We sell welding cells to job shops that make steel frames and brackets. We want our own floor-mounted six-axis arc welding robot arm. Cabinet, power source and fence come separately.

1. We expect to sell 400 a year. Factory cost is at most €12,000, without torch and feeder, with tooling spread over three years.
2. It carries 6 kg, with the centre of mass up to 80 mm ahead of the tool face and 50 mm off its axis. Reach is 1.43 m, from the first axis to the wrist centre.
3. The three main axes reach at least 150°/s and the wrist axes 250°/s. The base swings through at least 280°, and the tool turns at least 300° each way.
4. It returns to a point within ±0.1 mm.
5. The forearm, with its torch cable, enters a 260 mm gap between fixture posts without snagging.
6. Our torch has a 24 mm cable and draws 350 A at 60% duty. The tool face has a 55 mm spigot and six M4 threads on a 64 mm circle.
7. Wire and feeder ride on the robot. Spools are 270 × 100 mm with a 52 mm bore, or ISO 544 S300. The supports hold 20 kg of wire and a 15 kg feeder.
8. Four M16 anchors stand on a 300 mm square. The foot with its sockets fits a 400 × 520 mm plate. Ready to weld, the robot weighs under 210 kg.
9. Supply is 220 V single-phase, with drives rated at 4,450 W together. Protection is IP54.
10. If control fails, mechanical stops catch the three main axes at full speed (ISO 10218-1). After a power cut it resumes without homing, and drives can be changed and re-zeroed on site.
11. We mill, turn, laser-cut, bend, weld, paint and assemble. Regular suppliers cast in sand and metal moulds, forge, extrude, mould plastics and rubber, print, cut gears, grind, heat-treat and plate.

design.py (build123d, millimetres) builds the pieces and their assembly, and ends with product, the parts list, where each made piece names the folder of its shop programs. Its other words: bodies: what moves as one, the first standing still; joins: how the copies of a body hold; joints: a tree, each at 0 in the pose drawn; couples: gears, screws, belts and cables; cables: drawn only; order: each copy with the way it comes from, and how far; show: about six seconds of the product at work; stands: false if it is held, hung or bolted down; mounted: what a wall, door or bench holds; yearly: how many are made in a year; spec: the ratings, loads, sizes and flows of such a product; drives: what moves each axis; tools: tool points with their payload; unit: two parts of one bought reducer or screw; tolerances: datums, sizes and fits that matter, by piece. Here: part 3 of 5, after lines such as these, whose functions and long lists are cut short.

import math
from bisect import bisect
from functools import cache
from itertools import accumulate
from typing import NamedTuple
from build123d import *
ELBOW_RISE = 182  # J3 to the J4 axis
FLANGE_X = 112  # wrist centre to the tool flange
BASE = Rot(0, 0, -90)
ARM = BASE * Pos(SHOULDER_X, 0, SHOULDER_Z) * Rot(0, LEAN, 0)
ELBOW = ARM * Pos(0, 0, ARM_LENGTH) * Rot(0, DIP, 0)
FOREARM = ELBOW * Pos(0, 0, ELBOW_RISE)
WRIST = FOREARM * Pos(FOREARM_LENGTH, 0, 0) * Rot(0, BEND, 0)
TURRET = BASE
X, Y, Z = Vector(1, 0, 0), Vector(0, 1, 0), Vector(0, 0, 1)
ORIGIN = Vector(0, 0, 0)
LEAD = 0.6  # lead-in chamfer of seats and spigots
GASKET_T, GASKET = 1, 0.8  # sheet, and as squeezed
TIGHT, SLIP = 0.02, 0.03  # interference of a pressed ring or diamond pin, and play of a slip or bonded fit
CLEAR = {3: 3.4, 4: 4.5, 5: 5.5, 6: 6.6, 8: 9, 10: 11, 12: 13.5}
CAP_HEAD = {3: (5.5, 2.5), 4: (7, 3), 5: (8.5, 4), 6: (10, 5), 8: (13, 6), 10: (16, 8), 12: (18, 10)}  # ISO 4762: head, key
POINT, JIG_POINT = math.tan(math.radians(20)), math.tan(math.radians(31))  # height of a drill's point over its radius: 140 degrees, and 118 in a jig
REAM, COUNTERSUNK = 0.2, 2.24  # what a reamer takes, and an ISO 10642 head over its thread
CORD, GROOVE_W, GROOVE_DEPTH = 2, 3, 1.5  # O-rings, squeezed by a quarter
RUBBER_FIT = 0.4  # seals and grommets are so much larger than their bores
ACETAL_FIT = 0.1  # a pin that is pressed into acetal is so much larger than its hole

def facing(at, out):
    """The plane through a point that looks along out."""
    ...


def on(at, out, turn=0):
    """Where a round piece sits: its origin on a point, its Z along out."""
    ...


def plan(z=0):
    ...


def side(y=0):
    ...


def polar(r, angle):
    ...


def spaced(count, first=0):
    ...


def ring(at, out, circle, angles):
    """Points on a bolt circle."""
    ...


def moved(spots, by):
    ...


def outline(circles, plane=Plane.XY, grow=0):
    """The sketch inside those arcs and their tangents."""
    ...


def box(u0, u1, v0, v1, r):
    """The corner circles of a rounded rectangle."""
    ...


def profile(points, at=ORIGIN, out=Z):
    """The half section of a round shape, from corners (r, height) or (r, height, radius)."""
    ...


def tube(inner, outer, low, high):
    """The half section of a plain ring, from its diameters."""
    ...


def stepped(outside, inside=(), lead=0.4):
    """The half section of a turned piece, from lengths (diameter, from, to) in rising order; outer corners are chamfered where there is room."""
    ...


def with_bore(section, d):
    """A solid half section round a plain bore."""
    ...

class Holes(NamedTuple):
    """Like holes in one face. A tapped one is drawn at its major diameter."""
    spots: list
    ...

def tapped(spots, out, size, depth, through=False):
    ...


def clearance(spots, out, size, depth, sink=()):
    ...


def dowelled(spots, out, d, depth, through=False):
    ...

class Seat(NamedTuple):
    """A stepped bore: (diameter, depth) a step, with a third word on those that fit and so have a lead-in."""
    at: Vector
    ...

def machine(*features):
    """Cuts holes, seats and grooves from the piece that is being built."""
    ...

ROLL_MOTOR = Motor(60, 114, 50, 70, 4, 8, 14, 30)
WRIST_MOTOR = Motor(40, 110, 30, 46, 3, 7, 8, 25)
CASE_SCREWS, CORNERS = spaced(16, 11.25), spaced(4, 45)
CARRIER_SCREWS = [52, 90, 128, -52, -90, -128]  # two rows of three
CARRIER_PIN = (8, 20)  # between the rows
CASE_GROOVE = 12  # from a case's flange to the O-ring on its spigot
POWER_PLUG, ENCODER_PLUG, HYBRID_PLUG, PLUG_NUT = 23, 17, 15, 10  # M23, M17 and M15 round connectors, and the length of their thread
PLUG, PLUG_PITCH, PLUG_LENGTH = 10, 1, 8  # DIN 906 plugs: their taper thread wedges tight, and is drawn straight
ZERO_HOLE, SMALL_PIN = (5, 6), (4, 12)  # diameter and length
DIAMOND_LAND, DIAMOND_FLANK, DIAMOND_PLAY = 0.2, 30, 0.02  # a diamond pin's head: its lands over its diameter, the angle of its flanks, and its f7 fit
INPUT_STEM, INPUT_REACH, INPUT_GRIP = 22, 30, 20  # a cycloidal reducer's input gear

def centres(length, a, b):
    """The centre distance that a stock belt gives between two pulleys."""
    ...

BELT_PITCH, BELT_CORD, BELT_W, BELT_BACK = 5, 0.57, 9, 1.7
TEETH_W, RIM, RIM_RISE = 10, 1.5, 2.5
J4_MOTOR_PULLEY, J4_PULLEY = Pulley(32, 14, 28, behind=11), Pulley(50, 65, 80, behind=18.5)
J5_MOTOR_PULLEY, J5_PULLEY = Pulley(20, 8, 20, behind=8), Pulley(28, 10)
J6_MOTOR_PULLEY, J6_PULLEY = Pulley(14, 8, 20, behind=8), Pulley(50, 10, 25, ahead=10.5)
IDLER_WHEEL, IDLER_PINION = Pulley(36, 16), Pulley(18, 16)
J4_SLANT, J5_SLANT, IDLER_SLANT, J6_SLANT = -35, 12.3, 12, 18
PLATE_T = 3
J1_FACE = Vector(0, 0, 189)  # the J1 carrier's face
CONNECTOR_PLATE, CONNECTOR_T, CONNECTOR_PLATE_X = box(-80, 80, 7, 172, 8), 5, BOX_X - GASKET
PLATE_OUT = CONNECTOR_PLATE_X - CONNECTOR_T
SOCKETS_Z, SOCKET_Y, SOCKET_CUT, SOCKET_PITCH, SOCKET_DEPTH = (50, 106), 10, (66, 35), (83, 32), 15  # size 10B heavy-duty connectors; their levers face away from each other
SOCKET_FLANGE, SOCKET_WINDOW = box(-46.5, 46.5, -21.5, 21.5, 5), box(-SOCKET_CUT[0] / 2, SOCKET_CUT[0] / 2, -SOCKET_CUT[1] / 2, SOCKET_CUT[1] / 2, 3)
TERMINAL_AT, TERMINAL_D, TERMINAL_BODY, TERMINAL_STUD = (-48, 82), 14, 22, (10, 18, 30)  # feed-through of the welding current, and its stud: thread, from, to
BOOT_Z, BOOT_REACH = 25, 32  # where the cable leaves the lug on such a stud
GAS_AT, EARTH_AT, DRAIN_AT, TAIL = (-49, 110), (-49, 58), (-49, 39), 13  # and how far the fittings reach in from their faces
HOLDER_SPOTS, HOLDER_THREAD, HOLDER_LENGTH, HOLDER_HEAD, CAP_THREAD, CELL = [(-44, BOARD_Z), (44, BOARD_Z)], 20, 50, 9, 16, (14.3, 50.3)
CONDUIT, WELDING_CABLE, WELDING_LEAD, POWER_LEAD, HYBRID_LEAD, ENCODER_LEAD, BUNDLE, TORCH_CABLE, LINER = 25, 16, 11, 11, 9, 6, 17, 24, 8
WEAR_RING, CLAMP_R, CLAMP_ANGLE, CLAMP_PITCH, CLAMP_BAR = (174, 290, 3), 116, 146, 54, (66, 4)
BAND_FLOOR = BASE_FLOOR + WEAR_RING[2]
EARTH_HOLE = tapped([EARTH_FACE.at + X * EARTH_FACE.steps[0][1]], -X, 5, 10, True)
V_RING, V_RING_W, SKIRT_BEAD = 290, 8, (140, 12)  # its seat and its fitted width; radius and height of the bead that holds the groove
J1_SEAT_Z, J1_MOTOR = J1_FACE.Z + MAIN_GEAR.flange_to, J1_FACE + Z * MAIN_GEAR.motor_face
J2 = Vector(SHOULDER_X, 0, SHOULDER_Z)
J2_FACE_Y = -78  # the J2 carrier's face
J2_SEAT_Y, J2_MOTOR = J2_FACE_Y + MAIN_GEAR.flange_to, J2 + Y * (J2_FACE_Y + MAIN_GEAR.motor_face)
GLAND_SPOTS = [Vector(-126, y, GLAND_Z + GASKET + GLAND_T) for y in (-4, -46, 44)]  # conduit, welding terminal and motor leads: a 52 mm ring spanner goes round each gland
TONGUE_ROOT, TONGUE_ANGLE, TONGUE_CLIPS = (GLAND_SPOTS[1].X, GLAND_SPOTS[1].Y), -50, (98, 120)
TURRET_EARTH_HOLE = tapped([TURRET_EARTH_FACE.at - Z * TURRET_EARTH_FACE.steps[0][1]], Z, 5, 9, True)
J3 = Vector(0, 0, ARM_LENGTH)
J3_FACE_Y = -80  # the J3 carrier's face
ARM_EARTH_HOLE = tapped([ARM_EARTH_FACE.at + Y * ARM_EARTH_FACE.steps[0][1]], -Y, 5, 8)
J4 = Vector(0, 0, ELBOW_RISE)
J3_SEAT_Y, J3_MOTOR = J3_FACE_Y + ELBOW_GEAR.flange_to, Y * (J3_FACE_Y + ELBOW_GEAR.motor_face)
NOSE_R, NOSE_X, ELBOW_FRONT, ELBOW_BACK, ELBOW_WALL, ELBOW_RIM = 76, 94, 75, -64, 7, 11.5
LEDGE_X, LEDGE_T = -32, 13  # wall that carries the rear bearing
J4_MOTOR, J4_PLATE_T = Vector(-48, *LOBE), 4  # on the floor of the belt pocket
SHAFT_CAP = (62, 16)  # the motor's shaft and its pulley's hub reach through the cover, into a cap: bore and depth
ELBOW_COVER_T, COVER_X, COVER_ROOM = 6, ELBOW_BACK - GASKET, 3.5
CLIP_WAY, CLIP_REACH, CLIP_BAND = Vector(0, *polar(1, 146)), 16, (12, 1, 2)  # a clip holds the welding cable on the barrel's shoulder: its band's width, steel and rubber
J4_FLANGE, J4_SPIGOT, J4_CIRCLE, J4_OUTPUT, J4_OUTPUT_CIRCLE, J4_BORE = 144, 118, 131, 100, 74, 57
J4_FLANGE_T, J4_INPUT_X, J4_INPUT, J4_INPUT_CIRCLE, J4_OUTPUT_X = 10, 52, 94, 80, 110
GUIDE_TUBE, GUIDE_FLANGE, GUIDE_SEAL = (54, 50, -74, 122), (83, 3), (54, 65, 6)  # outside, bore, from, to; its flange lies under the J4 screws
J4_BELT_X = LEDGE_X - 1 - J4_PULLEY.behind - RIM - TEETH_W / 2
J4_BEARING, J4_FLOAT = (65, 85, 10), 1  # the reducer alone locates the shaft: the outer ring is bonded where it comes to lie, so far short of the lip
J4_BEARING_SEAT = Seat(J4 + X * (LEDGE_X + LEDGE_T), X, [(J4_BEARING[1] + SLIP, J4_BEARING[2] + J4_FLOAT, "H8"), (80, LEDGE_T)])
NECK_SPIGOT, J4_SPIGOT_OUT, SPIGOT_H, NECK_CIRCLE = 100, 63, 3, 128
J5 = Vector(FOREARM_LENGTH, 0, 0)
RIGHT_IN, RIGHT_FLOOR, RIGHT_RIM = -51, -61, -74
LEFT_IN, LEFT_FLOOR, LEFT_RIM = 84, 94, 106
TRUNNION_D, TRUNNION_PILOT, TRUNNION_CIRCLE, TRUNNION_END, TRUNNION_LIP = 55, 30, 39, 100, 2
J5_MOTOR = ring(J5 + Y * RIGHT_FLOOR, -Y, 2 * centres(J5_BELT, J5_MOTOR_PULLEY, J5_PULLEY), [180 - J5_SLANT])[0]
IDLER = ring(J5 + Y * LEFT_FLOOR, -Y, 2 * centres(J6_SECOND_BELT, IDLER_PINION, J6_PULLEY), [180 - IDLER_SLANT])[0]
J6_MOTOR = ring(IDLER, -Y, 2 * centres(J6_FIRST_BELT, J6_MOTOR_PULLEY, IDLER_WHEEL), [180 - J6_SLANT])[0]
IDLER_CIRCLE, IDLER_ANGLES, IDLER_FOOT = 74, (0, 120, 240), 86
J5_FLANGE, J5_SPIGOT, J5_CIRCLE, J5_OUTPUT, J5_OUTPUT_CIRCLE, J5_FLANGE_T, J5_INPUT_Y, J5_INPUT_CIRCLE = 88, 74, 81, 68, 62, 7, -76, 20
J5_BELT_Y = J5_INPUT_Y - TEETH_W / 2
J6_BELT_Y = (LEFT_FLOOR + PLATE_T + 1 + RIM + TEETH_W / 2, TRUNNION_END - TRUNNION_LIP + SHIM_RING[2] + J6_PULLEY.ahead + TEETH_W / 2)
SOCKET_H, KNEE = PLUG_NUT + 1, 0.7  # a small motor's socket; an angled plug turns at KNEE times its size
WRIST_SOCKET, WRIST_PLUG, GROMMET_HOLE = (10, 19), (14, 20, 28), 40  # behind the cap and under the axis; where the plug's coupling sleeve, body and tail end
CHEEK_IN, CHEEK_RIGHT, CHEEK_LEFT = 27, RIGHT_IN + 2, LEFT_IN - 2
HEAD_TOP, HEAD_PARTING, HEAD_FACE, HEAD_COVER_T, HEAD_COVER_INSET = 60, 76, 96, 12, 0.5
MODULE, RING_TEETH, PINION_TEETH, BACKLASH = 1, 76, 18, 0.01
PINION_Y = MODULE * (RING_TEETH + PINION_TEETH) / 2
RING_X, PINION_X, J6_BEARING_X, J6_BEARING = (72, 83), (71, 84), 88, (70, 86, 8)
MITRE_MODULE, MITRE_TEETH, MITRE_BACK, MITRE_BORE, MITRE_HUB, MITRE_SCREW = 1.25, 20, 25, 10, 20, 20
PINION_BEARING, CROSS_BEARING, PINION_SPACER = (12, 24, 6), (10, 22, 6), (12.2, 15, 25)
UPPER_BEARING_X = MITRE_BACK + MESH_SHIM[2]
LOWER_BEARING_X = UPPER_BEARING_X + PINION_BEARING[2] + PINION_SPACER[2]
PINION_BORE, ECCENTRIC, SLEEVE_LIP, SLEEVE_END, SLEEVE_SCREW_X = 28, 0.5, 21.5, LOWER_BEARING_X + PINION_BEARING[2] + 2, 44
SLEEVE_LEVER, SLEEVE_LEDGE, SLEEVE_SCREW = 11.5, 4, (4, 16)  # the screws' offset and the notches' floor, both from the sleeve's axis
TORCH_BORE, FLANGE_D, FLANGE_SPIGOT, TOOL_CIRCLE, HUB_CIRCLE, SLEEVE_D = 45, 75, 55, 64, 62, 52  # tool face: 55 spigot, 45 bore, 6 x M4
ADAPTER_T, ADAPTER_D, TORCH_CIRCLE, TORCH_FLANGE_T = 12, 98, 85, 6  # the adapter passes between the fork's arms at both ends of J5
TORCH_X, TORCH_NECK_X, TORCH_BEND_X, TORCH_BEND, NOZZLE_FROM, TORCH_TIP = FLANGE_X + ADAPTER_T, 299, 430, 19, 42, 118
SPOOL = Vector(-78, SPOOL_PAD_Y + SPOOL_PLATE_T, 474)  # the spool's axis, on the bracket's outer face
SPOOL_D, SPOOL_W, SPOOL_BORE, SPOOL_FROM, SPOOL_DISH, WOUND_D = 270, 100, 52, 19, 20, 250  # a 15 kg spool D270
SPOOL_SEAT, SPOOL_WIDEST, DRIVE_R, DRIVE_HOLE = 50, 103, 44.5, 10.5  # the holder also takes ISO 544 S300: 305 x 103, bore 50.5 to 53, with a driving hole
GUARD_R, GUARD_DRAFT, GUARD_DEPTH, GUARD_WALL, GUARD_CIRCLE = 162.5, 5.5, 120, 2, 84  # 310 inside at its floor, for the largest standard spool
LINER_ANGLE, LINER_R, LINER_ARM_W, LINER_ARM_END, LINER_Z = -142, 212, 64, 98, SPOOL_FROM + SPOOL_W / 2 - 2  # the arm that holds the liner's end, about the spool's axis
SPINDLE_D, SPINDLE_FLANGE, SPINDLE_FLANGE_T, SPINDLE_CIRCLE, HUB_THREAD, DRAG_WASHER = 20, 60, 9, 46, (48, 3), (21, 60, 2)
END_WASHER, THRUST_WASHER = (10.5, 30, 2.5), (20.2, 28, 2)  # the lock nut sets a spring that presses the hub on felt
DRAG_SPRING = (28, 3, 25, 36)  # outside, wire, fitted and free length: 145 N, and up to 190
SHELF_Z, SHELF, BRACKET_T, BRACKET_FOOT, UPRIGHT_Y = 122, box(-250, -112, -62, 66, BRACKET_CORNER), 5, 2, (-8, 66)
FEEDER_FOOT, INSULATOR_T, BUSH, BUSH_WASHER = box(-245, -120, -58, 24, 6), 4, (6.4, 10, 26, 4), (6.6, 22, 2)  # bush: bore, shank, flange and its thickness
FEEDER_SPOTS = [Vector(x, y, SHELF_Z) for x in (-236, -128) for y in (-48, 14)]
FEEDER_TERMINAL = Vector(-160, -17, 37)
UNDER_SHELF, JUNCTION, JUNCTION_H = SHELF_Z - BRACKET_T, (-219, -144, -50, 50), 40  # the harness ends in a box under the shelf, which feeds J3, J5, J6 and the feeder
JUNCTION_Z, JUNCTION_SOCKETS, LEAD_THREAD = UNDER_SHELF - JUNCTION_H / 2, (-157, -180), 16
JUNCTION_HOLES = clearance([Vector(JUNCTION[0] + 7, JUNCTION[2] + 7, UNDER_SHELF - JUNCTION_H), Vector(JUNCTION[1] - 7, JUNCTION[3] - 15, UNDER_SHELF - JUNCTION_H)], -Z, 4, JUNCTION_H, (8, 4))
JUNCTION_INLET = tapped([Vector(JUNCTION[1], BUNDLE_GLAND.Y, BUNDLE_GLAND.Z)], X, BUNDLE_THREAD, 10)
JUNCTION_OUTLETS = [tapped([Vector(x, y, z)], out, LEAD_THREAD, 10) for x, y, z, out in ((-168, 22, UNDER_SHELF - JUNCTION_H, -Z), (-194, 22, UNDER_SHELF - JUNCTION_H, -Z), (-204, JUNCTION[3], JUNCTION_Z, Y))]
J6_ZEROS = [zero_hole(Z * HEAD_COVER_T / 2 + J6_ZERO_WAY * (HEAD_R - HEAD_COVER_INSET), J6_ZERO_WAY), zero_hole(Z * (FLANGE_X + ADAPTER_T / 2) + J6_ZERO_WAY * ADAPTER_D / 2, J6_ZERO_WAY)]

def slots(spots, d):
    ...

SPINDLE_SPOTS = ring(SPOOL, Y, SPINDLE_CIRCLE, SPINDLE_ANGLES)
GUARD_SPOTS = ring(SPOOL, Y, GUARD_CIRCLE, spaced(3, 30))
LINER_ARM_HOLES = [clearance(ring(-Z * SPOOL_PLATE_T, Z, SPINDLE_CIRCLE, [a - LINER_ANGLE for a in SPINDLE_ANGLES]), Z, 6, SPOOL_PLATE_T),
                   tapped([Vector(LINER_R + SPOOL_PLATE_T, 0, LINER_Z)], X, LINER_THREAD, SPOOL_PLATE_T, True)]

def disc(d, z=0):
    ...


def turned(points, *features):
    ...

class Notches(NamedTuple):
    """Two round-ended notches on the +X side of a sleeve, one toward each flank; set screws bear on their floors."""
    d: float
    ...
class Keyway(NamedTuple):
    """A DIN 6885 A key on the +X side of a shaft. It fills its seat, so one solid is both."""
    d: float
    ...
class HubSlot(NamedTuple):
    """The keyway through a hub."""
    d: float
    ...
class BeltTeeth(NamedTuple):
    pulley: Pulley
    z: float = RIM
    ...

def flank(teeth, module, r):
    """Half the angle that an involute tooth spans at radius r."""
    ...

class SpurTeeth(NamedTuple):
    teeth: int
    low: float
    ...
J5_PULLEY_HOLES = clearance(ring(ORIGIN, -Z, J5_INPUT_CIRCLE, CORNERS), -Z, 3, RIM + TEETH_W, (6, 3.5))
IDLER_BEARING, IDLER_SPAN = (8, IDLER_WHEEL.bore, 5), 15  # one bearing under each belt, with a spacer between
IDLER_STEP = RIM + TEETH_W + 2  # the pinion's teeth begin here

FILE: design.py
IDLER_SECTION = stepped([(IDLER_WHEEL.tip + 2 * RIM_RISE, 0, RIM), (IDLER_WHEEL.tip, RIM, RIM + TEETH_W), (IDLER_PINION.tip + 2 * RIM_RISE, RIM + TEETH_W, IDLER_STEP), (IDLER_PINION.tip, IDLER_STEP, IDLER_STEP + TEETH_W)],
                        [(IDLER_WHEEL.bore + SLIP, 0, IDLER_BEARING[2]), (14, IDLER_BEARING[2], IDLER_SPAN - 0.2), (IDLER_PINION.bore + SLIP, IDLER_SPAN - 0.2, IDLER_STEP + TEETH_W)])
IDLER_LIFT, IDLER_WASHER = PLATE_T + 1, (4.3, 10, 2)  # the washer clamps both inner rings and their spacer
IDLER_TOP = IDLER_LIFT + IDLER_SPAN + IDLER_BEARING[2]
IDLER_SEAT_SECTION = stepped([(IDLER_FOOT, 0, PLATE_T), (10, PLATE_T, IDLER_LIFT), (IDLER_BEARING[0] - 0.02, IDLER_LIFT, IDLER_TOP - 0.4)], lead=0.3)
IDLER_SEAT_TAP = tapped([Z * (IDLER_TOP - 0.4)], Z, 4, 10.5)
IDLER_SLOTS = slots([polar(IDLER_CIRCLE / 2, a) for a in IDLER_ANGLES], CLEAR[4])

J4_SHAFT_LENGTH = J4_INPUT_X - J4_BELT_X + TEETH_W / 2  # Z runs back from the reducer's input flange
J4_JOURNAL = (J4_INPUT_X - J4_BEARING_SEAT.at.X, J4_INPUT_X - J4_BEARING_SEAT.at.X + J4_BEARING[2])
J4_SHAFT_SECTION = stepped([(J4_INPUT, 0, 6), (69, 6, J4_JOURNAL[0]), (J4_BEARING[0] + TIGHT, *J4_JOURNAL), (J4_PULLEY.bore - 3 * SLIP, J4_JOURNAL[1], J4_SHAFT_LENGTH)],
                           [(J4_SPIGOT_OUT, 0, 3), (J4_BORE, 3, J4_SHAFT_LENGTH)])
J4_SHAFT_HOLES = clearance(ring(ORIGIN, -Z, J4_INPUT_CIRCLE, spaced(6, 30)), -Z, 4, 6)
J4_KEY = Keyway(J4_PULLEY.bore, J4_INPUT_X - LEDGE_X + 2, J4_INPUT_X - LEDGE_X + 16)
GUIDE_FRONT = GUIDE_TUBE[3] + GUIDE_FLANGE[1]
GUIDE_SECTION = with_bore(stepped([(GUIDE_TUBE[0] - SLIP, *GUIDE_TUBE[2:]), (GUIDE_FLANGE[0], GUIDE_TUBE[3], GUIDE_FRONT)], lead=LEAD), GUIDE_TUBE[1])
GUIDE_HOLES = clearance(ring(Z * GUIDE_FRONT, Z, J4_OUTPUT_CIRCLE, spaced(12, 15)), Z, 5, GUIDE_FLANGE[1])

MITRE_END = MITRE_BACK - 15  # the shafts end inside their gears
PINION_SHOULDER = LOWER_BEARING_X + PINION_BEARING[2]
PINION_JOURNALS = [(MITRE_BORE - 0.02, MITRE_END, UPPER_BEARING_X), (PINION_BEARING[0] + TIGHT / 2, UPPER_BEARING_X, PINION_SHOULDER)]
PINION_SECTION = stepped([*PINION_JOURNALS, (14.5, PINION_SHOULDER, PINION_X[0]), ((PINION_TEETH + 2) * MODULE, *PINION_X)], lead=0.3)
GEAR_KEY = Keyway(MITRE_BORE, MITRE_BACK - 14, MITRE_BACK)
SLEEVE_SECTION = stepped([(PINION_BORE - SLIP, UPPER_BEARING_X, SLEEVE_END)])
SLEEVE_SEAT = Seat(Vector(-ECCENTRIC, 0, UPPER_BEARING_X), -Z, [(PINION_BEARING[1] + SLIP, PINION_SHOULDER - UPPER_BEARING_X, "H7"), (SLEEVE_LIP, SLEEVE_END - UPPER_BEARING_X)])
SLEEVE_NOTCHES = Notches(PINION_BORE, SLEEVE_SCREW_X, SLEEVE_LEDGE)
CROSS_END = J6_BELT_Y[1] + TEETH_W / 2 + RIM - PINION_Y  # Z runs left from the mitre pair's apex
TRUNNION_FROM, TRUNNION_FLOOR = PINION_Y + UPPER_BEARING_X, TRUNNION_END - TRUNNION_LIP
CROSS_BEARINGS_Y = (TRUNNION_FROM, TRUNNION_FLOOR - CROSS_BEARING[2])
CROSS_SEATS = [(CROSS_BEARING[0] + TIGHT / 2, y - PINION_Y, y - PINION_Y + CROSS_BEARING[2]) for y in CROSS_BEARINGS_Y]
CROSS_JOURNALS = [PINION_JOURNALS[0], *CROSS_SEATS, (J6_PULLEY.bore - 0.02, TRUNNION_FLOOR - PINION_Y, CROSS_END)]
CROSS_SECTION = stepped([*CROSS_JOURNALS[:2], (12.5, CROSS_SEATS[0][2], CROSS_SEATS[1][1]), *CROSS_JOURNALS[2:]], lead=0.3)
PULLEY_KEY = Keyway(J6_PULLEY.bore, CROSS_END - 22, CROSS_END - 2)
TRUNNION_JOURNAL = (TRUNNION_D + TIGHT, CHEEK_LEFT, LEFT_FLOOR)
TRUNNION_SECTION = stepped([(TRUNNION_PILOT - 0.02, TRUNNION_FROM, CHEEK_LEFT), TRUNNION_JOURNAL, (TRUNNION_D + 4, LEFT_FLOOR, TRUNNION_END)],
                           [(CROSS_BEARING[1] + SLIP, TRUNNION_FROM, TRUNNION_FLOOR), (19, TRUNNION_FLOOR, TRUNNION_END)])
TRUNNION_SCREW_HOLES = clearance(ring(Z * TRUNNION_END, Z, TRUNNION_CIRCLE, CORNERS), Z, 4, TRUNNION_END - CHEEK_LEFT, (7.5, 4.5))

HUB_END = J6_BEARING_X + J6_BEARING[2] - 3  # the flange's pilot fills the rest of the bearing
RING_JOURNAL = (J6_BEARING[0] + TIGHT / 2, J6_BEARING_X, HUB_END - 0.3)  # short of the flange, so that the screws clamp the narrowest ring
RING_SECTION = stepped([(SLEEVE_D, HEAD_TOP + 1, RING_X[0]), ((RING_TEETH + 2) * MODULE, *RING_X), (73, RING_X[1], J6_BEARING_X), RING_JOURNAL], [(TORCH_BORE, HEAD_TOP + 1, RING_JOURNAL[2])])
RING_HOLES = tapped(ring(Z * RING_JOURNAL[2], Z, HUB_CIRCLE, spaced(6, 30)), Z, 3, 9)
FLANGE_SECTION = stepped([(J6_BEARING[0] - SLIP, HUB_END, HEAD_FACE), (FLANGE_D, HEAD_FACE, FLANGE_X), (FLANGE_SPIGOT, FLANGE_X, FLANGE_X + SPIGOT_H)], [(TORCH_BORE, HUB_END, FLANGE_X + SPIGOT_H)])
FLANGE_SCREW_HOLES = clearance(ring(Z * FLANGE_X, Z, HUB_CIRCLE, spaced(6, 30)), Z, 3, FLANGE_X - HUB_END, (6, 6))
TOOL_HOLES = tapped(ring(Z * FLANGE_X, Z, TOOL_CIRCLE, spaced(6)), Z, 4, 10)
ADAPTER_SECTION = stepped([(ADAPTER_D, FLANGE_X, TORCH_X)], [(FLANGE_SPIGOT + 0.03, FLANGE_X, FLANGE_X + SPIGOT_H + 0.5), (TORCH_BORE, FLANGE_X + SPIGOT_H + 0.5, TORCH_X)], 1)
ADAPTER_HOLES = clearance(ring(Z * TORCH_X, Z, TOOL_CIRCLE, spaced(6)), Z, 4, ADAPTER_T, (7.5, 4.5))
TORCH_HOLES = tapped(ring(Z * TORCH_X, Z, TORCH_CIRCLE, spaced(8, 22.5)), Z, 4, ADAPTER_T, True)
# A diamond pin clocks the flange to the ring gear, the adapter to the flange, and the torch to the adapter
RING_PIN = dowelled(ring(Z * RING_JOURNAL[2], Z, HUB_CIRCLE, [45]), Z, SMALL_PIN[0], 7)
FLANGE_PIN_HOLE = dowelled(ring(Z * FLANGE_X, Z, HUB_CIRCLE, [45]), Z, SMALL_PIN[0], FLANGE_X - HUB_END, True)
TOOL_PIN = dowelled(ring(Z * FLANGE_X, Z, TOOL_CIRCLE, [15]), Z, SMALL_PIN[0], 7)
ADAPTER_PIN_HOLE = dowelled(moved(TOOL_PIN.spots, Z * ADAPTER_T), Z, SMALL_PIN[0], ADAPTER_T, True)
TORCH_PIN = dowelled(ring(Z * TORCH_X, Z, TORCH_CIRCLE, [0]), Z, SMALL_PIN[0], 7)

# The spool's hub: Z runs out from the bracket
HUB_FROM, HUB_JOURNAL_END, HUB_FLANGE = SPINDLE_FLANGE_T + DRAG_WASHER[2], 80, 110
SPRING_FROM = HUB_JOURNAL_END + THRUST_WASHER[2]
DRAG_SEAT = SPRING_FROM + DRAG_SPRING[2]
SPINDLE_SHOULDER, SPINDLE_END = DRAG_SEAT - 10, DRAG_SEAT + 20  # the nut never reaches the shoulder
SPINDLE_THREAD = SPINDLE_END - SPINDLE_SHOULDER - 1.5
SPINDLE_SECTION = stepped([(SPINDLE_FLANGE, 0, SPINDLE_FLANGE_T), (SPINDLE_D, SPINDLE_FLANGE_T, SPINDLE_SHOULDER), (10, SPINDLE_SHOULDER, SPINDLE_END)], lead=0.8)
SPINDLE_HOLES = tapped([facing(SPOOL, Y).to_local_coords(p) for p in SPINDLE_SPOTS], -Z, 6, SPINDLE_FLANGE_T, True)
GUARD_BORE = Holes([Z * GUARD_WALL], Z, SPINDLE_FLANGE + 2, GUARD_WALL)  # the spindle stands on the steel, not on the guard
GUARD_HOLES, GUARD_WASHER = Holes([facing(SPOOL, Y).to_local_coords(p) + Z * GUARD_WALL for p in GUARD_SPOTS], Z, 6.5, GUARD_WALL), (5.3, 10, 1)
NUT_FROM, NUT_T, NUT_D, NUT_GRIPS = SPOOL_FROM + SPOOL_W - SPOOL_DISH, 18, 72, (6, 20, 5)  # scallops: count, diameter, depth
HUB_RELIEF, HUB_TIP, RELIEF_D = (NUT_FROM - 8, NUT_FROM - 2), SPOOL_FROM + SPOOL_WIDEST + NUT_T + 2, HUB_THREAD[0] - 4

HUB_SECTION = stepped([(HUB_FLANGE, HUB_FROM, SPOOL_FROM), (SPOOL_SEAT, SPOOL_FROM, HUB_RELIEF[0]), (HUB_THREAD[0], HUB_RELIEF[0], HUB_TIP)],
                      [(SPINDLE_D + 0.2, HUB_FROM, HUB_JOURNAL_END), (END_WASHER[1] + 2, HUB_JOURNAL_END, HUB_TIP)], 0.7)
# The driving pin is tight in the acetal, and stands on a shoulder that takes a spool's knock; the air leaves through its floor
DRIVE_PIN = Holes([Vector(DRIVE_R, 0, SPOOL_FROM)], Z, CARRIER_PIN[0] - ACETAL_FIT, 6, through=False, reamed=True, point=JIG_POINT)
DRIVE_PIN_VENT = Holes(DRIVE_PIN.spots, Z, 4, SPOOL_FROM - HUB_FROM)
NUT_SECTION = stepped([(NUT_D, 0, NUT_T)], [(HUB_THREAD[0], 0, NUT_T)], 1)


def make_j5_pulley():
    return turned(J5_PULLEY.half_section(), BeltTeeth(J5_PULLEY), J5_PULLEY_HOLES)


def make_idler_pulley():
    return turned(IDLER_SECTION, BeltTeeth(IDLER_WHEEL), BeltTeeth(IDLER_PINION, IDLER_STEP))


def make_idler_seat():
    with BuildPart() as seat:
        add(turned(IDLER_SEAT_SECTION, IDLER_SEAT_TAP))
        for slot, _ in IDLER_SLOTS:
            extrude(outline(slot), amount=PLATE_T, dir=Z, mode=Mode.SUBTRACT)
    return seat.part


def make_j4_shaft():
    return turned(J4_SHAFT_SECTION, J4_SHAFT_HOLES, J4_KEY)


def make_guide_tube():
    return turned(GUIDE_SECTION, GUIDE_HOLES)


def make_pinion_shaft():
    return turned(PINION_SECTION, SpurTeeth(PINION_TEETH, *PINION_X), GEAR_KEY)


def make_bearing_sleeve():
    return turned(SLEEVE_SECTION, SLEEVE_SEAT, SLEEVE_NOTCHES)


def make_cross_shaft():
    return turned(CROSS_SECTION, GEAR_KEY, PULLEY_KEY)


def make_trunnion():
    return turned(TRUNNION_SECTION, TRUNNION_SCREW_HOLES)


def make_ring_gear():
    return turned(RING_SECTION, SpurTeeth(RING_TEETH, *RING_X), RING_HOLES, RING_PIN)


def make_tool_flange():
    return turned(FLANGE_SECTION, FLANGE_SCREW_HOLES, TOOL_HOLES, FLANGE_PIN_HOLE, TOOL_PIN)


def make_torch_adapter():
    return turned(ADAPTER_SECTION, ADAPTER_HOLES, TORCH_HOLES, ADAPTER_PIN_HOLE, TORCH_PIN, J6_ZEROS[1])


def make_spindle():
    return turned(SPINDLE_SECTION, SPINDLE_HOLES)


def make_spool_hub():
    with BuildPart() as hub:
        add(turned(HUB_SECTION, DRIVE_PIN, DRIVE_PIN_VENT))
        revolve(profile(tube(RELIEF_D, SPOOL_BORE, *HUB_RELIEF)), Axis.Z, mode=Mode.SUBTRACT)
    return hub.part


def make_hub_nut():
    count, d, depth = NUT_GRIPS
    with BuildPart() as part:
        add(turned(NUT_SECTION))
        with PolarLocations((NUT_D + d) / 2 - depth, count):
            Hole(d / 2)
    return part.part


def make_drag_spring():
    outer, wire, fitted, _ = DRAG_SPRING
    return turned(tube(outer - 2 * wire, outer, 0, fitted))


# ================================================================ bought parts
CAP, BUTTON, SUNK, SET, TAPER, PIN, DIAMOND = "ISO4762", "ISO7380", "ISO10642", "ISO4026", "DIN906", "ISO2338", "diamond locating pin"


def hexagon(across, z):
    return plan(z) * Face(Wire.make_polygon([polar(across / math.sqrt(3), a) for a in spaced(6)]))


def diamond_pin(d, length):
    """Its round half is pressed in. Its head is relieved to two lands, which locate along Y and leave X free."""
    land = DIAMOND_LAND * d / 2
    waist = land + d / 2 * math.tan(math.radians(DIAMOND_FLANK))
    with BuildPart() as pin:
        revolve(profile(stepped([(d + TIGHT, 0, length / 2), (d - DIAMOND_PLAY, length / 2, length)], lead=0.1 * d)), Axis.Z)
        with BuildSketch(plan(length / 2)):
            Circle(d)
            Polygon((waist, 0), (land, d / 2), (-land, d / 2), (-waist, 0), (-land, -d / 2), (land, -d / 2), align=None, mode=Mode.SUBTRACT)
        extrude(amount=length / 2, mode=Mode.SUBTRACT)
    return pin.part


@cache
def screw(standard, d, length):
    """ISO 4762 cap screws, ISO 7380 button heads, ISO 10642 countersunk heads, ISO 4026 set screws, DIN 906 plugs, ISO 2338 pins and diamond pins."""
    if standard == DIAMOND:
        return diamond_pin(d, length)
    if standard == PIN:
        return turned(stepped([(d, 0, length)], lead=0.1 * d))
    head, key = CAP_HEAD[d]
    tip = min(0.12 * d, 0.6)
    shank = [(0, -length), (d / 2 - tip, -length), (d / 2, tip - length), (d / 2, (1 - COUNTERSUNK) * d / 2 * (standard == SUNK))]
    top, key, crown = {CAP: (d, key, [(head / 2, 0), (head / 2, 0.9 * d), (head / 2 - 0.1 * d, d)]),
                       BUTTON: (0.55 * d, 0.6 * d, [(0.95 * d, 0), (0.95 * d, 0.1 * d), (0.75 * d, 0.38 * d), (0.42 * d, 0.55 * d)]),
                       SUNK: (0, 2 * d / 3, [(COUNTERSUNK * d / 2, 0)]), SET: (0, d / 2, []), TAPER: (0, d / 2, [])}[standard]
    with BuildPart() as part:
        revolve(profile([*shank, *crown, (0, top)]), Axis.Z)
        extrude(hexagon(key, top), amount=0.5 * (top or min(d, length)), dir=-Z, mode=Mode.SUBTRACT)
    return part.part


@cache
def bearing(bore, outer, width, which):
    """The inner or the outer ring of a sealed bearing."""
    between = bore + 0.32 * (outer - bore)
    return turned(tube(bore, between, 0, width) if which == "inner" else stepped([(outer, 0, width)], [(between + 0.1, 0, width)], 0.3))


@cache
def o_ring(bore):
    with BuildPart() as part:
        Torus((bore + CORD) / 2, CORD / 2)
    return part.part


def case_ring(gear):
    """The O-ring on a cycloidal reducer's spigot, as stretched into its groove."""
    return Pos(0, 0, gear.flange_to + CASE_GROOVE) * o_ring(gear.spigot - GROOVE_DEPTH - CORD)


@cache
def lip_seal(bore, outer, width):
    """Drawn free, so that its lip and its rim press."""
    bore, outer = bore - RUBBER_FIT, outer + RUBBER_FIT
    return turned([(bore / 2, 0.6 * width), (bore / 2 + 1, 0), (outer / 2, 0), (outer / 2, width), (outer / 2 - 1.2, width), (outer / 2 - 1.2, 1.5), (bore / 2 + 2.2, 1.5), (bore / 2 + 1.2, width - 0.5), (bore / 2, width - 0.5)])


def motor_screws(motor):
    """Motors are screwed from behind their flange."""
    return clearance(ring(ORIGIN, Z, motor.circle, CORNERS), Z, motor.screw, motor.flange)


def sockets(motor):
    """Power and encoder sockets of a large motor, on its +X side: height, diameter, how far out."""
    return [(55 - motor.length, POWER_PLUG, motor.frame / 2 + 16), (15 - motor.length, ENCODER_PLUG, motor.frame / 2 + 6)]


def hybrid_socket(motor):
    """Where a small motor's socket ends, and which way it looks: J4's stands on its side, and a wrist motor's is angled, on its cap."""
    behind, out = (-28, motor.frame / 2 + SOCKET_H) if motor == ROLL_MOTOR else WRIST_SOCKET
    return Vector(-out, 0, -motor.length - behind), -X


def plug_length(d):
    return 1.4 * d


@cache
def plug(d, angled):
    """A keyed round plug with its coupling nut; the socket's face is z = 0, and an angled one turns toward +X."""
    knee, long = KNEE * d, plug_length(d)
    with BuildPart() as part:
        revolve(profile(stepped([(d + 4, -PLUG_NUT, 4), (d, 4, knee)], lead=1)), Axis.Z)
        if angled:
            with Locations((0, 0, knee)):
                Sphere(d / 2 - 0.5)
            revolve(profile(stepped([(d - 2, 0, long - 9), (0.7 * d, long - 9, long)], lead=1), Z * knee, X), Axis(Z * knee, X))
        else:
            revolve(profile(stepped([(d - 2, knee - 1, long - 9), (0.7 * d, long - 9, long)], lead=1)), Axis.Z)
        extrude(disc(d), amount=PLUG_NUT, dir=-Z, mode=Mode.SUBTRACT)
    return part.part


@cache
def wrist_plug():
    """Its long coupling sleeve reaches out through the chamber's floor, where fingers turn it; the socket's face is z = 0."""
    sleeve, body, tail = WRIST_PLUG
    with BuildPart() as part:
        revolve(profile(stepped([(HYBRID_PLUG + 4, -PLUG_NUT, sleeve), (HYBRID_PLUG, sleeve, body), (HYBRID_LEAD + 3, body, tail)], lead=1)), Axis.Z)
        extrude(disc(HYBRID_PLUG), amount=PLUG_NUT, dir=-Z, mode=Mode.SUBTRACT)
    return part.part


@cache
def motor_case(motor):
    """Flange, stator, brake and encoder cap, with their seams and the screws that tie them. The flange's face is z = 0."""
    half, cap = motor.frame / 2, round(0.165 * motor.length)
    with BuildPart() as case:
        extrude(outline(box(-half, half, -half, half, 0.1 * motor.frame + 2)), amount=motor.length - cap, dir=-Z)
        for x, y in (polar(motor.circle / 2 + 0.06 * motor.frame, a) for a in CORNERS):  # flutes for the screws
            extrude(Pos(x, y) * disc(max(0.27 * motor.frame, 13), -motor.flange), amount=(0.66 if motor.frame > 60 else 1) * motor.length - motor.flange, dir=-Z, mode=Mode.SUBTRACT)
            if motor.frame > 60:
                extrude(Pos(x, y) * disc(0.27 * motor.frame, -0.74 * motor.length), amount=0.2 * motor.length, dir=-Z, mode=Mode.SUBTRACT)
                extrude(Pos(x, y) * disc(0.255 * motor.frame, -0.6 * motor.length), amount=0.4 * motor.length, dir=-Z, mode=Mode.SUBTRACT)
        revolve(profile([(0, -motor.length), (0.36 * motor.frame, -motor.length, 3), (0.37 * motor.frame, cap - motor.length), (0, cap - motor.length)]), Axis.Z)
        extrude(disc(motor.spigot - 0.02), amount=2.5 if motor.frame <= 60 else 5)
        if motor.frame > 60:
            for level in (0.14, 0.58):
                with BuildSketch(plan(-round(level * motor.length))):
                    Rectangle(motor.frame + 2, motor.frame + 2)
                    Rectangle(motor.frame - 1.6, motor.frame - 1.6, mode=Mode.SUBTRACT)
                extrude(amount=1, mode=Mode.SUBTRACT)
            with BuildSketch(plan(cap - motor.length)), PolarLocations(0.425 * motor.frame, 4, CORNERS[0]):
                Circle(CAP_HEAD[4][0] / 2)
                RegularPolygon(CAP_HEAD[4][1] / 2, 6, major_radius=False, mode=Mode.SUBTRACT)
            extrude(amount=-4)
            for z, d, far in sockets(motor):
                revolve(profile(stepped([(d + 5, 0, far - PLUG_NUT - 2), (d, far - PLUG_NUT - 2, far)], lead=1), Z * z, X), Axis(Z * z, X))
        else:
            at, out = hybrid_socket(motor)
            extrude(on(at, out) * disc(HYBRID_PLUG), amount=SOCKET_H + 1, dir=-out)
            if motor == WRIST_MOTOR:
                extrude(outline(box(-8, 8, -8, 8, 3), plan(-motor.length)), amount=WRIST_SOCKET[0] + 8, dir=-Z)
        revolve(profile([(0, 6), (motor.shaft / 2 + 0.05, 6), (motor.shaft / 2 + 0.05, -12), (0.25 * motor.frame, -12), (0.25 * motor.frame, -0.6 * motor.length), (0, -0.6 * motor.length)]), Axis.Z, mode=Mode.SUBTRACT)
        machine(motor_screws(motor))
    return case.part


def shaft_key(motor):
    return Keyway(motor.shaft, *((10, motor.reach - 3) if motor.frame > 60 else (6.5, motor.reach - 1)))


def shaft_thread(motor):
    return tapped([Z * motor.reach], Z, 5, 14)


@cache
def motor_rotor(motor):
    core = 0.25 * motor.frame - 0.5
    with BuildPart() as rotor:
        revolve(profile([(0, 0.1 - 0.6 * motor.length), (core, 0.1 - 0.6 * motor.length), (core, -12.1), (motor.shaft / 2, -12.1), (motor.shaft / 2, motor.reach - 0.5), (motor.shaft / 2 - 0.5, motor.reach), (0, motor.reach)]), Axis.Z)
        add(shaft_key(motor).cutters())
        if motor.frame > 60:
            machine(shaft_thread(motor))
    return rotor.part


def case_holes(gear):
    return clearance(ring(Z * gear.flange_from, -Z, gear.circle, CASE_SCREWS), -Z, gear.screw, gear.flange_to - gear.flange_from)


def carrier_threads(gear):
    return tapped(ring(ORIGIN, -Z, gear.carrier_circle, CARRIER_SCREWS), -Z, gear.carrier_screw, 2 * gear.carrier_screw)


def carrier_pin(gear):
    return dowelled(ring(ORIGIN, -Z, gear.carrier_circle, [0]), -Z, CARRIER_PIN[0], CARRIER_PIN[1] / 2 + 0.5)


@cache
def cycloid_case(gear):
    """The pin ring with both main bearings and the lip seal. The carrier's face is z = 0."""
    groove = [gear.flange_to + CASE_GROOVE + way * GROOVE_W / 2 for way in (-1, 1)]
    return turned(stepped([(gear.spigot - 3, 7, gear.flange_from), (gear.outer, gear.flange_from, gear.flange_to), (gear.spigot - 0.02, gear.flange_to, groove[0]),
                           (gear.spigot - 2 * GROOVE_DEPTH, *groove), (gear.spigot - 0.02, groove[1], gear.height - 4)],
                          [(gear.carrier + 0.1, 7, gear.flange_from), (gear.carrier + 8, gear.flange_from, gear.flange_to + 8), (gear.carrier + 0.1, gear.flange_to + 8, gear.height - 4)], LEAD), case_holes(gear))


@cache
def cycloid_carrier(gear):
    """The carrier with its crankshafts and lobed discs."""
    return turned(stepped([(gear.carrier - 0.02, 0, gear.flange_from + 0.1), (gear.carrier + 7.9, gear.flange_from + 0.1, gear.flange_to + 7.9), (gear.carrier - 0.02, gear.flange_to + 7.9, gear.height)],
                          [(INPUT_STEM + 0.5, 0, gear.height)], LEAD), carrier_threads(gear), carrier_pin(gear))


@cache
def input_gear(gear, motor):
    """Keyed on the motor's shaft and drawn on by an axial screw; z = 0 is the motor's face."""
    tip = gear.motor_face - gear.height + INPUT_REACH
    with BuildPart() as part:
        revolve(profile(stepped([(motor.shaft + 16, 8, motor.reach + 8), (INPUT_STEM, motor.reach + 8, tip)], [(motor.shaft + 0.02, 8, motor.reach), (CLEAR[5], motor.reach, motor.reach + INPUT_GRIP), (9.5, motor.reach + INPUT_GRIP, tip)])), Axis.Z)
        machine(HubSlot(motor.shaft, 8, motor.reach))
    return part.part


class Wave(NamedTuple):
    """A strain wave unit with its crossed roller bearing, as three rings. Z runs from the case's seat toward the output."""
    case: list
    output: list
    generator: list
    case_holes: Holes
    output_threads: Holes
    input_threads: Holes


J4_OUT, J4_IN = J4_OUTPUT_X - NOSE_X, J4_INPUT_X - NOSE_X
J4_WAVE = Wave(stepped([(J4_SPIGOT - 0.02, -32, 0), (J4_FLANGE, 0, J4_FLANGE_T)], [(76.2, -32, -24), (J4_OUTPUT + 6, -24, 2), (J4_OUTPUT + 0.1, 2, J4_FLANGE_T)], LEAD),
               stepped([(J4_OUTPUT + 5.9, -23.9, 1.9), (J4_OUTPUT, 1.9, J4_OUT)], [(84.2, -23.9, -8), (J4_BORE, -8, J4_OUT - 4), (J4_SPIGOT_OUT, J4_OUT - 4, J4_OUT)], LEAD),
               stepped([(J4_SPIGOT_OUT - 0.02, J4_IN - 2.5, J4_IN), (J4_INPUT, J4_IN, -33), (76, -33, -23.9), (84, -23.9, -8.1)], [(J4_BORE, J4_IN - 2.5, -8.1)]),
               clearance(ring(ORIGIN, -Z, J4_CIRCLE, spaced(12, 15)), -Z, 5, J4_FLANGE_T),
               tapped(ring(Z * J4_OUT, Z, J4_OUTPUT_CIRCLE, spaced(12, 15)), Z, 5, 12),
               tapped(ring(Z * J4_IN, -Z, J4_INPUT_CIRCLE, spaced(6, 30)), -Z, 4, 9, True))
J4_OUTPUT_PIN_HOLE = dowelled(ring(Z * J4_OUT, Z, J4_OUTPUT_CIRCLE, [0]), Z, SMALL_PIN[0], SMALL_PIN[1] / 2 + 0.5)
J5_OUT, J5_IN = CHEEK_RIGHT + 2 - RIGHT_FLOOR, J5_INPUT_Y - RIGHT_FLOOR
J5_WAVE = Wave(stepped([(72, J5_IN + 2, -J5_FLANGE_T), (J5_FLANGE, -J5_FLANGE_T, 0), (J5_SPIGOT - 0.02, 0, 9)], [(30.2, J5_IN + 2, -8), (J5_OUTPUT + 2, -8, 4), (J5_OUTPUT + 0.1, 4, 9)]),
               stepped([(J5_OUTPUT + 1.9, -7.9, 3.9), (J5_OUTPUT - 0.02, 3.9, J5_OUT)], [(48.2, -7.9, 4), (12, 4, J5_OUT)]),
               stepped([(J5_PULLEY.bore - 0.02, J5_IN - 4, J5_IN), (30, J5_IN, -7.9), (48, -7.9, 3.9)]),
               clearance(ring(ORIGIN, Z, J5_CIRCLE, spaced(12, 15)), Z, 3, J5_FLANGE_T),
               tapped(ring(Z * J5_OUT, Z, J5_OUTPUT_CIRCLE, spaced(16, 11.25)), Z, 3, 8),
               tapped(ring(Z * J5_IN, -Z, J5_INPUT_CIRCLE, CORNERS), -Z, 3, 8))
MITRE_SET_SCREW = tapped([Vector(MITRE_HUB / 2, 0, MITRE_SCREW)], X, 4, (MITRE_HUB - MITRE_BORE) / 2 + 1.5, True)


@cache
def mitre_gear():
    """A case-hardened stock mitre gear with keyway and set screw; its apex is the origin."""
    cone = MITRE_MODULE * MITRE_TEETH / math.sqrt(2)  # cone distance, and pitch radius on the back cone
    virtual = 2 * cone / MITRE_MODULE
    at = lambda height, across, k=1: Vector(cone + height, across * math.sqrt(2), cone - height) * (k / math.sqrt(2))
    corner = lambda height, k: (at(height, 0, k).X, at(height, 0, k).Z)
    gap = []
    for way in (1, -1):
        radii = [cone + MITRE_MODULE * h for h in (-1.25, -0.7, -0.3, 0.1, 0.5, 1.15)][::way]
        gap += [(r * math.cos(a) - cone, way * r * math.sin(a)) for r in radii for a in [math.pi / virtual - flank(virtual, MITRE_MODULE, r)]]
    toe = 0.68
    with BuildPart() as gear:
        revolve(profile([(MITRE_BORE / 2, corner(-2.2, toe)[1]), corner(-2.2, toe), corner(MITRE_MODULE, toe), corner(MITRE_MODULE, 1), corner(-2.6, 1), (MITRE_HUB / 2, corner(-2.6, 1)[1]),
                         (MITRE_HUB / 2, MITRE_BACK - 0.5), (6.5, MITRE_BACK - 0.5), (6.5, MITRE_BACK), (MITRE_BORE / 2, MITRE_BACK)]), Axis.Z)
        one = Solid.make_loft([Wire.make_polygon([at(*p, k) for p in gap]) for k in (toe - 0.05, 1.05)], ruled=True)
        add([one.rotate(Axis.Z, a) for a in spaced(MITRE_TEETH)], mode=Mode.SUBTRACT)
        machine(MITRE_SET_SCREW, HubSlot(MITRE_BORE, 0, MITRE_BACK))
    return gear.part


def belt(first, second, length):
    """The first pulley is at the origin and the second on +X. Only the belt's back is drawn, on their tips."""
    wheels = [(0, 0, first.tip / 2), (centres(length, first, second), 0, second.tip / 2)]
    with BuildPart() as part:
        extrude(outline(wheels, plan(-BELT_W / 2), BELT_BACK), amount=BELT_W, dir=Z)
        extrude(outline(wheels, plan(-BELT_W / 2)), amount=BELT_W, dir=Z, mode=Mode.SUBTRACT)
    return part.part


@cache
def gland(thread, leads, wall):
    """A cable gland with its seal drawn up on the leads; the plate's outer face is z = 0."""
    with BuildPart() as part:
        revolve(profile(stepped([(thread, -wall - 1, 0), (thread + 1, 0, 9), (thread + 3, 9, 20)], lead=1)), Axis.Z)
        extrude(hexagon(thread + 4, 0), amount=5)
        for d, x, y in leads:
            with Locations((x, y, 0)):
                Hole(d / 2)
    return part.part


@cache
def bushing(outer, bore):
    """Guards the cables at a tube's mouth, which is z = 0."""
    return turned(stepped([(outer, -2.5, 0), (bore + RUBBER_FIT, 0, 10)], [(bore - 2, -2.5, 10)]))


@cache
def end_cap(d, depth):
    r = (d + RUBBER_FIT) / 2
    return turned([(0, 0), (r, 0), (r, depth), (r - 1.2, depth), (r - 1.2, 1.2), (0, 1.2)])


def shaft_cap():
    """Pushed into the elbow's cover as far as its collar, which is z = 0."""
    d, top = SHAFT_CAP[0], SHAFT_CAP[1] - ELBOW_COVER_T
    r = (d + RUBBER_FIT) / 2
    return turned([(r - 2, -5), (r, -5), (r, 0), (r + 2, 0), (r + 2, 2), (r, 2), (r, top + 2, 5), (0, top + 2), (0, top), (r - 2, top, 3)])


@cache
def grommet():
    """Closes the chamber's floor round a wrist motor's plug; its thin cone follows the motor's slide."""
    r, hub = GROMMET_HOLE / 2 + RUBBER_FIT, (HYBRID_PLUG - RUBBER_FIT) / 2
    return turned([(hub, -9.5), (hub + 2, -9.5), (hub + 2, -7.5), (hub + 5, -7.5), (r - 1.5, -1.5), (r + 2.5, -1.5), (r + 2.5, 0), (r, 0), (r, 5), (r + 1, 5), (r + 0.5, 6.5),
                   (r - 2.5, 6.5), (r - 2.5, -1), (hub + 4.5, -6.5), (hub, -6.5)])


def cable_clip():
    """A rubber-lined P-clip for the welding cable; its screw stands on the origin, and its loop on +X."""
    width, steel, rubber = CLIP_BAND
    r = WELDING_CABLE / 2 + rubber + steel
    with BuildPart() as part:
        extrude(outline(box(-width / 2, CLIP_REACH, -width / 2, width / 2, 2)), amount=2 * steel, dir=Z)
        Hole(CLEAR[5] / 2)
        revolve(profile(tube(WELDING_CABLE, 2 * r, -width / 2, width / 2), CLIP_LOOP, Y), Axis(CLIP_LOOP, Y))
    return part.part


@cache
def welding_terminal():
    return turned(stepped([(TERMINAL_D, -TAIL, 0), (TERMINAL_BODY, 0, TERMINAL_STUD[1]), TERMINAL_STUD], lead=1))


def welding_lug():
    """A crimped lug with its nut and its insulating boot, as one, simplified; the cable leaves along +X."""
    d, seat, tip = TERMINAL_STUD
    with BuildPart() as part:
        revolve(profile([(0, seat - 6), (13, seat - 6), (13, tip + 8, 3), (0, tip + 8)]), Axis.Z)
        revolve(profile(stepped([(WELDING_CABLE + 3, 0, BOOT_REACH)], lead=1), Z * BOOT_Z, X), Axis(Z * BOOT_Z, X))
        machine(Seat(Z * (seat - 6), -Z, [(TERMINAL_BODY + 0.2, 6), (d, tip - seat + 8)]))
    return part.part


def cell_holder():
    """It screws into the plate, whose outer face is z = 0, and holds the cell between its floor and its cap."""
    floor = HOLDER_HEAD - 5 - CELL[1]
    return turned([(0, -HOLDER_LENGTH), (9, -HOLDER_LENGTH), (9, -CONNECTOR_T - 2), (HOLDER_THREAD / 2, -CONNECTOR_T - 1), (HOLDER_THREAD / 2, 0), (13, 0), (13, HOLDER_HEAD, 1.5),
                   (CAP_THREAD / 2, HOLDER_HEAD), (CAP_THREAD / 2, HOLDER_HEAD - 7), (7.5, HOLDER_HEAD - 7), (7.5, floor), (0, floor)])


def cell():
    d, length = CELL
    return turned(stepped([(d, 0, length - 1.2), (5.1, length - 1.2, length)]))


@cache
def hose_fitting():
    """It screws in with its stud along -Z."""
    with BuildPart() as part:
        revolve(profile(stepped([(PLUG, -TAIL, 0), (12, 0, 16)], lead=1)), Axis.Z)
        extrude(hexagon(14, 0), amount=6)
    return part.part


@cache
def earth_lug():
    with BuildPart() as part:
        extrude(outline([(0, 0, 5), (7, 0, 2.2)]), amount=1)
        extrude(Pos(7, 0) * disc(4), amount=10)
        Hole(2.65)
    return part.part


CLIP_LOOP = Vector(CLIP_REACH, 0, WELDING_CABLE / 2 + sum(CLIP_BAND[1:]))
JUNCTION_PLUGS = [on(Vector(x, JUNCTION[3] + SOCKET_H, JUNCTION_Z), Y) for x in JUNCTION_SOCKETS]


def junction_box():
    """Its terminals and its hollow are left out."""
    with BuildPart() as part:
        extrude(outline(box(*JUNCTION, 4), plan(UNDER_SHELF)), amount=JUNCTION_H, dir=-Z)
        for place in JUNCTION_PLUGS:
            extrude(place * disc(HYBRID_PLUG), amount=SOCKET_H + 1, dir=-Y)
        machine(JUNCTION_HOLES, JUNCTION_INLET, *JUNCTION_OUTLETS)
    return part.part


def socket_housing():
    """A size 10B bulkhead housing with its insert and locking lever; its sealing face is z = 0."""
    with BuildPart() as part:
        extrude(outline(SOCKET_FLANGE), amount=4)
        extrude(outline(box(-36.5, 36.5, -21.5, 21.5, 5), plan(4)), amount=24)
        extrude(outline(box(-32, 32, -17, 17, 3), plan(28)), amount=10, dir=-Z, mode=Mode.SUBTRACT)
        extrude(outline(box(-32, 32, -17, 17, 3)), amount=SOCKET_DEPTH, dir=-Z)
        extrude(outline(box(-26, 26, 19, 24, 2), plan(12)), amount=22)
        with Locations((0, 0, 18)), GridLocations(7, 7, 8, 4):
            Cylinder(0.9, 8, align=(Align.CENTER, Align.CENTER, Align.MIN))
        with GridLocations(*SOCKET_PITCH, 2, 2):
            Hole(CLEAR[4] / 2)
    return part.part


def socket_gasket():
    """The flat seal that comes with a bulkhead housing."""
    with BuildPart() as part:
        extrude(outline(SOCKET_FLANGE), amount=GASKET_T)
        extrude(outline(SOCKET_WINDOW), amount=GASKET_T, mode=Mode.SUBTRACT)
        with GridLocations(*SOCKET_PITCH, 2, 2):
            Hole(CLEAR[4] / 2)
    return part.part


def nut(locking=False):
    with BuildPart() as part:
        extrude(hexagon(16, 0), amount=8.4)
        if locking:
            revolve(profile([(0, 8.4), (7.5, 8.4), (6.4, 11.4), (0, 11.4)]), Axis.Z)
        Hole(5)
    return part.part


def v_ring():
    """Body, hinge and lip, as fitted; z = 0 is the face that the lip runs on."""
    r = (V_RING - RUBBER_FIT) / 2
    return turned([(r, 2.4), (r + 7.2, -0.3), (r + 7.6, 0.6), (r + 2.2, 3.2), (r + 6.5, 4.6), (r + 5, V_RING_W), (r, V_RING_W)])


@cache
def buffer(d, height, stud, length):
    return turned([(0, -length), (stud / 2, -length), (stud / 2, 0), (d / 2, 0), (d / 2, height, 2), (0, height)])


def wire_spool():
    with BuildPart() as spool:
        revolve(profile([(SPOOL_BORE / 2, 0), (SPOOL_D / 2, 0), (SPOOL_D / 2, 5), (66, 5), (66, SPOOL_W - 9), (SPOOL_D / 2, SPOOL_W - 9), (SPOOL_D / 2, SPOOL_W), (SPOOL_D / 2 - 3, SPOOL_W), (SPOOL_D / 2 - 3, SPOOL_W - 5),
                         (64, SPOOL_W - 5), (64, SPOOL_W), (61, SPOOL_W), (61, SPOOL_W - SPOOL_DISH), (SPOOL_BORE / 2, SPOOL_W - SPOOL_DISH)]), Axis.Z)
        with Locations((0, 0, SPOOL_W - 2.5)), PolarLocations(SPOOL_D / 4 + 30.5, 24):
            Box(SPOOL_D / 2 - 64, 2.5, 5)
        machine(Holes([X * DRIVE_R], -Z, DRIVE_HOLE, 20))
    return spool.part

FEEDER_THREADS = tapped([p - J4 + Z * INSULATOR_T for p in FEEDER_SPOTS], -Z, 6, 10, True)


def wire_feeder():
    """A four-roll feeder: foot, roll block, gear motor, pressure screw, welding terminal, inlet and torch socket. The wire runs along its X axis."""
    foot = SHELF_Z + INSULATOR_T - ELBOW_RISE
    with BuildPart() as feeder:
        extrude(outline(FEEDER_FOOT, plan(foot)), amount=10)
        extrude(outline(box(-240, -125, foot + 9, 28, 10), side(-26)), amount=18, dir=Y)
        extrude(outline(box(-222, -143, foot + 9, 16, 14), side(-26)), amount=34, dir=-Y)
        revolve(profile(stepped([(48, 0, 92)], lead=4), Vector(-210, -46, -20), -X), Axis((0, -46, -20), X))
        for x in (-205, -160):
            for z in (-15.5, 15.5):
                revolve(profile(stepped([(30, 0, 16), (12, 16, 22)], lead=1), Vector(x, -8, z), Y), Axis((x, 0, z), Y))
        for x in (-232, -133):
            extrude(outline(box(x - 8, x + 8, -12, 22, 4), side(-9)), amount=24, dir=Y)
        revolve(profile(stepped([(8, 20, 44), (18, 44, 76)], lead=2), Vector(-232, 6, 0), Z), Axis((-232, 6, 0), Z))
        revolve(profile(stepped([(12, 238, 275), (22, 275, 345)], lead=2), ORIGIN, -X), Axis.X)
        revolve(profile(stepped([(38, 104, 126)], lead=2), ORIGIN, -X), Axis.X)
        revolve(profile(stepped([(20, 0, 35)], lead=2), FEEDER_TERMINAL, -X), Axis(FEEDER_TERMINAL, X))
        machine(FEEDER_THREADS)
    return feeder.part


def torch_mount():
    """Crash sensor, clamp ring and insulated holder of a through-arm torch; Z is the wrist's J6 axis."""
    seat = TORCH_X + TORCH_FLANGE_T
    return turned(stepped([(TORCH_BORE - 0.05, TORCH_X - 4, TORCH_X), (94, TORCH_X, seat), (76, seat, 180), (72, 180, 181), (75, 181, 189), (72, 189, 190), (76, 190, 212), (64, 212, 228), (57, 228, 247), (43, 247, 252), (49, 252, 290), (32, 290, TORCH_NECK_X)],
                          [(32, TORCH_X - 4, 170), (6, 170, TORCH_NECK_X - 30), (18, TORCH_NECK_X - 30, TORCH_NECK_X)], 1.5),
                  clearance(TORCH_HOLES.spots, -Z, 4, TORCH_FLANGE_T), Holes(TORCH_PIN.spots, -Z, TORCH_PIN.d, TORCH_FLANGE_T))


TORCH_AIM = Vector(-math.sin(math.radians(TORCH_BEND)), 0, math.cos(math.radians(TORCH_BEND)))


def torch_neck():
    knee = Z * TORCH_BEND_X
    with BuildPart() as neck:
        with BuildLine():
            FilletPolyline(Z * (TORCH_NECK_X - 30), knee, knee + TORCH_AIM * (NOZZLE_FROM + 20), radius=120)
        with BuildSketch(plan(TORCH_NECK_X - 30)):
            Circle(9)
            Circle(2, mode=Mode.SUBTRACT)
        sweep()
        revolve(profile([(8, 0), (13, 0), (12, 18), (9.5, 45), (8, 45)], Z * TORCH_NECK_X), Axis.Z)  # insulating sleeve
    return neck.part


def gas_nozzle():
    length = TORCH_TIP - NOZZLE_FROM
    return turned([(9, 0), (12.5, 0), (12.5, 22), (11.5, 24), (11.5, length - 20), (8.5, length), (7, length), (9.5, length - 21), (9.5, 24), (3, 24), (3, length + 3), (0.6, length + 5), (0.6, 20), (9, 20)])


# ================================================================ where the pieces sit
FRAMES = {"base": BASE, "turret": TURRET, "lower arm": ARM, "elbow": ELBOW, "forearm": FOREARM, "wrist": WRIST, "flange": WRIST}
J1_GEAR_AT, J2_GEAR_AT, J3_GEAR_AT = on(J1_FACE, Z), on(J2 + Y * J2_FACE_Y, Y), on(Y * J3_FACE_Y, Y)
J2_CARRIER_AT, J3_CARRIER_AT = ARM * on(Y * J2_FACE_Y, Y), ARM * on(J3 + Y * J3_FACE_Y, Y)
J1_MOTOR_AT, J2_MOTOR_AT, J3_MOTOR_AT = TURRET * on(J1_MOTOR, -Z, -90), TURRET * on(J2_MOTOR, -Y, -90), ELBOW * on(J3_MOTOR, -Y)
J4_MOTOR_AT, J5_MOTOR_AT, J6_MOTOR_AT = ELBOW * on(J4_MOTOR, -X, -J4_SLANT), FOREARM * on(J5_MOTOR, -Y, 90), FOREARM * on(J6_MOTOR, Y, -90)
J4_GEAR_AT, J5_GEAR_AT = FOREARM * on(X * NOSE_X, X), FOREARM * on(J5 + Y * RIGHT_FLOOR, Y)
J4_SHAFT_AT = FOREARM * on(X * J4_INPUT_X, -X, 180)
IDLER_AT = FOREARM * on(IDLER, Y)
J6_AT = WRIST * on(ORIGIN, X)
PINION_AT = WRIST * on(Y * PINION_Y, X, 90)
CROSS_AT = WRIST * on(Y * PINION_Y, Y, 180 / MITRE_TEETH)
SLEEVE_AT = WRIST * on(Vector(0, PINION_Y, -ECCENTRIC), X, -90)
TRUNNION_AT = WRIST * on(ORIGIN, Y)
SPOOL_AT = TURRET * on(SPOOL, Y)
FLIP = Rot(180, 0, 0)
HALF_BELT = TEETH_W / 2 + RIM
J4_MOTOR_PULLEY_AT = J4_MOTOR_AT * Pos(0, 0, J4_MOTOR.X - J4_BELT_X + HALF_BELT) * FLIP
J4_PULLEY_AT = J4_SHAFT_AT * Pos(0, 0, J4_INPUT_X - J4_BELT_X - HALF_BELT)
J5_MOTOR_PULLEY_AT = J5_MOTOR_AT * Pos(0, 0, RIGHT_FLOOR - J5_BELT_Y - HALF_BELT)
J5_PULLEY_AT = J5_GEAR_AT * Pos(0, 0, J5_BELT_Y - RIGHT_FLOOR - HALF_BELT)
J6_MOTOR_PULLEY_AT = J6_MOTOR_AT * Pos(0, 0, J6_BELT_Y[0] - LEFT_FLOOR + HALF_BELT) * FLIP
J6_PULLEY_AT = CROSS_AT * Pos(0, 0, CROSS_END) * FLIP
LINER_ARM_AT = SPOOL_AT * Rot(0, 0, LINER_ANGLE)
LINER_AT = LINER_ARM_AT * on(LINER_ARM_HOLES[1].spots[0], X)
EARTH_LUGS = [BASE * on(EARTH_HOLE.spots[0], -X, 180), BASE * on(Vector(CONNECTOR_PLATE_X, *EARTH_AT), X), TURRET * on(TURRET_EARTH_HOLE.spots[0], Z), ARM * on(ARM_EARTH_HOLE.spots[0], -Y)]
HOLDERS_AT = [BASE * on(Vector(PLATE_OUT, *p), -X) for p in HOLDER_SPOTS]
CLAMP_AT, TWIN_CLAMP_AT = (BASE * Rot(0, 0, hand * CLAMP_ANGLE) * Pos(CLAMP_R, 0, BAND_FLOOR) for hand in (1, -1))
TERMINALS_AT = [BASE * on(Vector(PLATE_OUT - GASKET, *TERMINAL_AT), -X), TURRET * on(GLAND_SPOTS[1] + Z * GASKET, Z, TONGUE_ANGLE)]
